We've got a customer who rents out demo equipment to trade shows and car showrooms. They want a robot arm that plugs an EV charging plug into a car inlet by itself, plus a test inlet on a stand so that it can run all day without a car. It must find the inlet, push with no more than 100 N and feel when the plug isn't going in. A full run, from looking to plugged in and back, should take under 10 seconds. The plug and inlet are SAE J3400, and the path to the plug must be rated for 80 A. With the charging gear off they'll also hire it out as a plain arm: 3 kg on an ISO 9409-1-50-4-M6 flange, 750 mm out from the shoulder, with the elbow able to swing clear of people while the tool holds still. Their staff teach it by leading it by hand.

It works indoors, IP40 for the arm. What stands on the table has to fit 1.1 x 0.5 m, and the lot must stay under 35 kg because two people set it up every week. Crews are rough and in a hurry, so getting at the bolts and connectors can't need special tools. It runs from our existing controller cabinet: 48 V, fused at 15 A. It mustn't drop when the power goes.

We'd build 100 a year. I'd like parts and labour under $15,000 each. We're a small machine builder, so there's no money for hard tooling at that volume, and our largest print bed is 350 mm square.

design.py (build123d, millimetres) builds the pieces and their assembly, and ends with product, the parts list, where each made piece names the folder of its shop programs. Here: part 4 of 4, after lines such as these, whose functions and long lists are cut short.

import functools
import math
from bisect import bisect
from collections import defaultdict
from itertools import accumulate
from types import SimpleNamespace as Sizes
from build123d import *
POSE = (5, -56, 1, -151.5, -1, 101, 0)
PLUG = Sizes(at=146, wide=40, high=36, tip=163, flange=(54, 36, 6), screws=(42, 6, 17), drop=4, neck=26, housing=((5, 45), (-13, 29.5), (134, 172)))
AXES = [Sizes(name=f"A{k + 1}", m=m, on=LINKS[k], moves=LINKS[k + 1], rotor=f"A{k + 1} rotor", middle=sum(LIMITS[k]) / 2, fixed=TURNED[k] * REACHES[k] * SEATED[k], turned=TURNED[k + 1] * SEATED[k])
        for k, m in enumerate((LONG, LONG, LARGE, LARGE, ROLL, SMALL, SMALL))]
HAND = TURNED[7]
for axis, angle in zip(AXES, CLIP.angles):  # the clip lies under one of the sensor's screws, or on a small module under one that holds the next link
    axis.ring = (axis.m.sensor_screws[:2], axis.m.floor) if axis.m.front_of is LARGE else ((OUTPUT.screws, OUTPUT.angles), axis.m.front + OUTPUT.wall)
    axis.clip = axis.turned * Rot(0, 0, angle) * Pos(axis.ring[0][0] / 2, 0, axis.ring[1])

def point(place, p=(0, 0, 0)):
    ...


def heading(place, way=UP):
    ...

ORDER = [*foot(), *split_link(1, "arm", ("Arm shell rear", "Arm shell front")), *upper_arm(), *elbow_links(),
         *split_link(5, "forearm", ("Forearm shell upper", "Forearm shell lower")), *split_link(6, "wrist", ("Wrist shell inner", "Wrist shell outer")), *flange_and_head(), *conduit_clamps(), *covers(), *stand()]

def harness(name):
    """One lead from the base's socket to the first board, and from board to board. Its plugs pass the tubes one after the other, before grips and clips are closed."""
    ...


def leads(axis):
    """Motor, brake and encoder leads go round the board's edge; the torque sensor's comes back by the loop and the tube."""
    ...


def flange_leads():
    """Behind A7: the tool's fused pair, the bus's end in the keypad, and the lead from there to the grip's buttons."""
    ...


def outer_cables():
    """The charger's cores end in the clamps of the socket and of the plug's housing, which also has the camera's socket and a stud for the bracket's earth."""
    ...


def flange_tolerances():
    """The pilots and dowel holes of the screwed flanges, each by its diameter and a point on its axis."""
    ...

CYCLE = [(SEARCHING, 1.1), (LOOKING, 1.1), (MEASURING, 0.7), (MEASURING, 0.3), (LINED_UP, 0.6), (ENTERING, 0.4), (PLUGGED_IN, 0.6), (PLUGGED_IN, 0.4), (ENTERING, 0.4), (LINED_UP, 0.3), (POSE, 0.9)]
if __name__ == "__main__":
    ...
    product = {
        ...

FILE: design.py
        # Rails, all from the controller's cabinet, through its plug and the base's socket:
        # - Power: 48 V, 15 A fused and 30 A for a second, on the red and black cores from J1 to J2 of each driver board. The controller plans moves within that: A1 and A2
        #   at rated torque and full speed take 13 A, and a motor's 10 A peak draws 1 A at rest. The cabinet's chopper, on the arm's side of its contactor, takes
        #   what braking gives back at 54 V; each board has a clamp diode and 42 uF.
        # - Three feeds of 48 V in the blue lead, from J4 to J5, beside CAN and its ground: logic (0.2 A; each board makes 3.3 V, 0.2 A from it by a step-down
        #   converter), gates (0.1 A; each board's 12 V) and brakes (0.8 A). CAN has its 120 ohm in the cabinet and in the keypad.
        # The stop button starts a stop of category 1, on two channels: the motors brake the arm and hold it. After 0.4 s the safety relay opens the brake feed, and 0.1 s later, when the brakes
        # have closed, the gate feed and the contactor. Turning motors can feed neither. If the mains fail, the cabinet's battery keeps the three feeds up for the same stop.
        # Each brake coil is clamped at 39 V, so that it lets go in about 20 ms. On a fault of its own, a board opens its six transistors, shuts off its 12 V and closes its brake.
        # To free a person or the plug, the cabinet's release key gives logic and brakes alone from its battery, and the keypad opens one brake while a key is held.
        # On each board: the motor on three half bridges (J3, 10 A peak), the brake on a low-side switch (J6, 0.1 A), both encoders on SPI (J7), the torque sensor on a
        # serial port (J8). On A7's board J9 feeds the tool's socket through a 3 A fuse, and J5 the keypad, which also reads the grip's buttons.
        # The conduit holds the charger's cores and the camera's 5 V, 0.5 A lead, all from the charger's socket; none touches the arm's rails.
        # The green leads bond the base plate and the plug's bracket to the charger's earth, each on a stud of its own.
        "cables": [*(run for name in ("plus", "minus", "bus") for run in harness(name)), *(lead for axis in AXES for lead in leads(axis)), *flange_leads(), *outer_cables()],
        "order": ORDER,
        "tolerances": flange_tolerances(),
        "show": [{"move": {axis.name: round(to - drawn, 2) for axis, to, drawn in zip(AXES, angles, POSE)}, "seconds": seconds} for angles, seconds in CYCLE],
        "stands": False,
        "mounted": ["Base plate-1", "Stand foot-1"],  # by six M10 and four M6, which belong to the table
        "spec": {"grams": 27500, "volts": 48, "watts": 720, "ip": 40, "mates": [["Tool flange-1", "PCD 50"]],
                 "loads": [{"on": "Charging plug-1", "newtons": 100, "way": heading(HAND, (-1, 0, 0)), "at": point(HAND, (PLUG.tip, 0, PLUG.at))}]},
    }
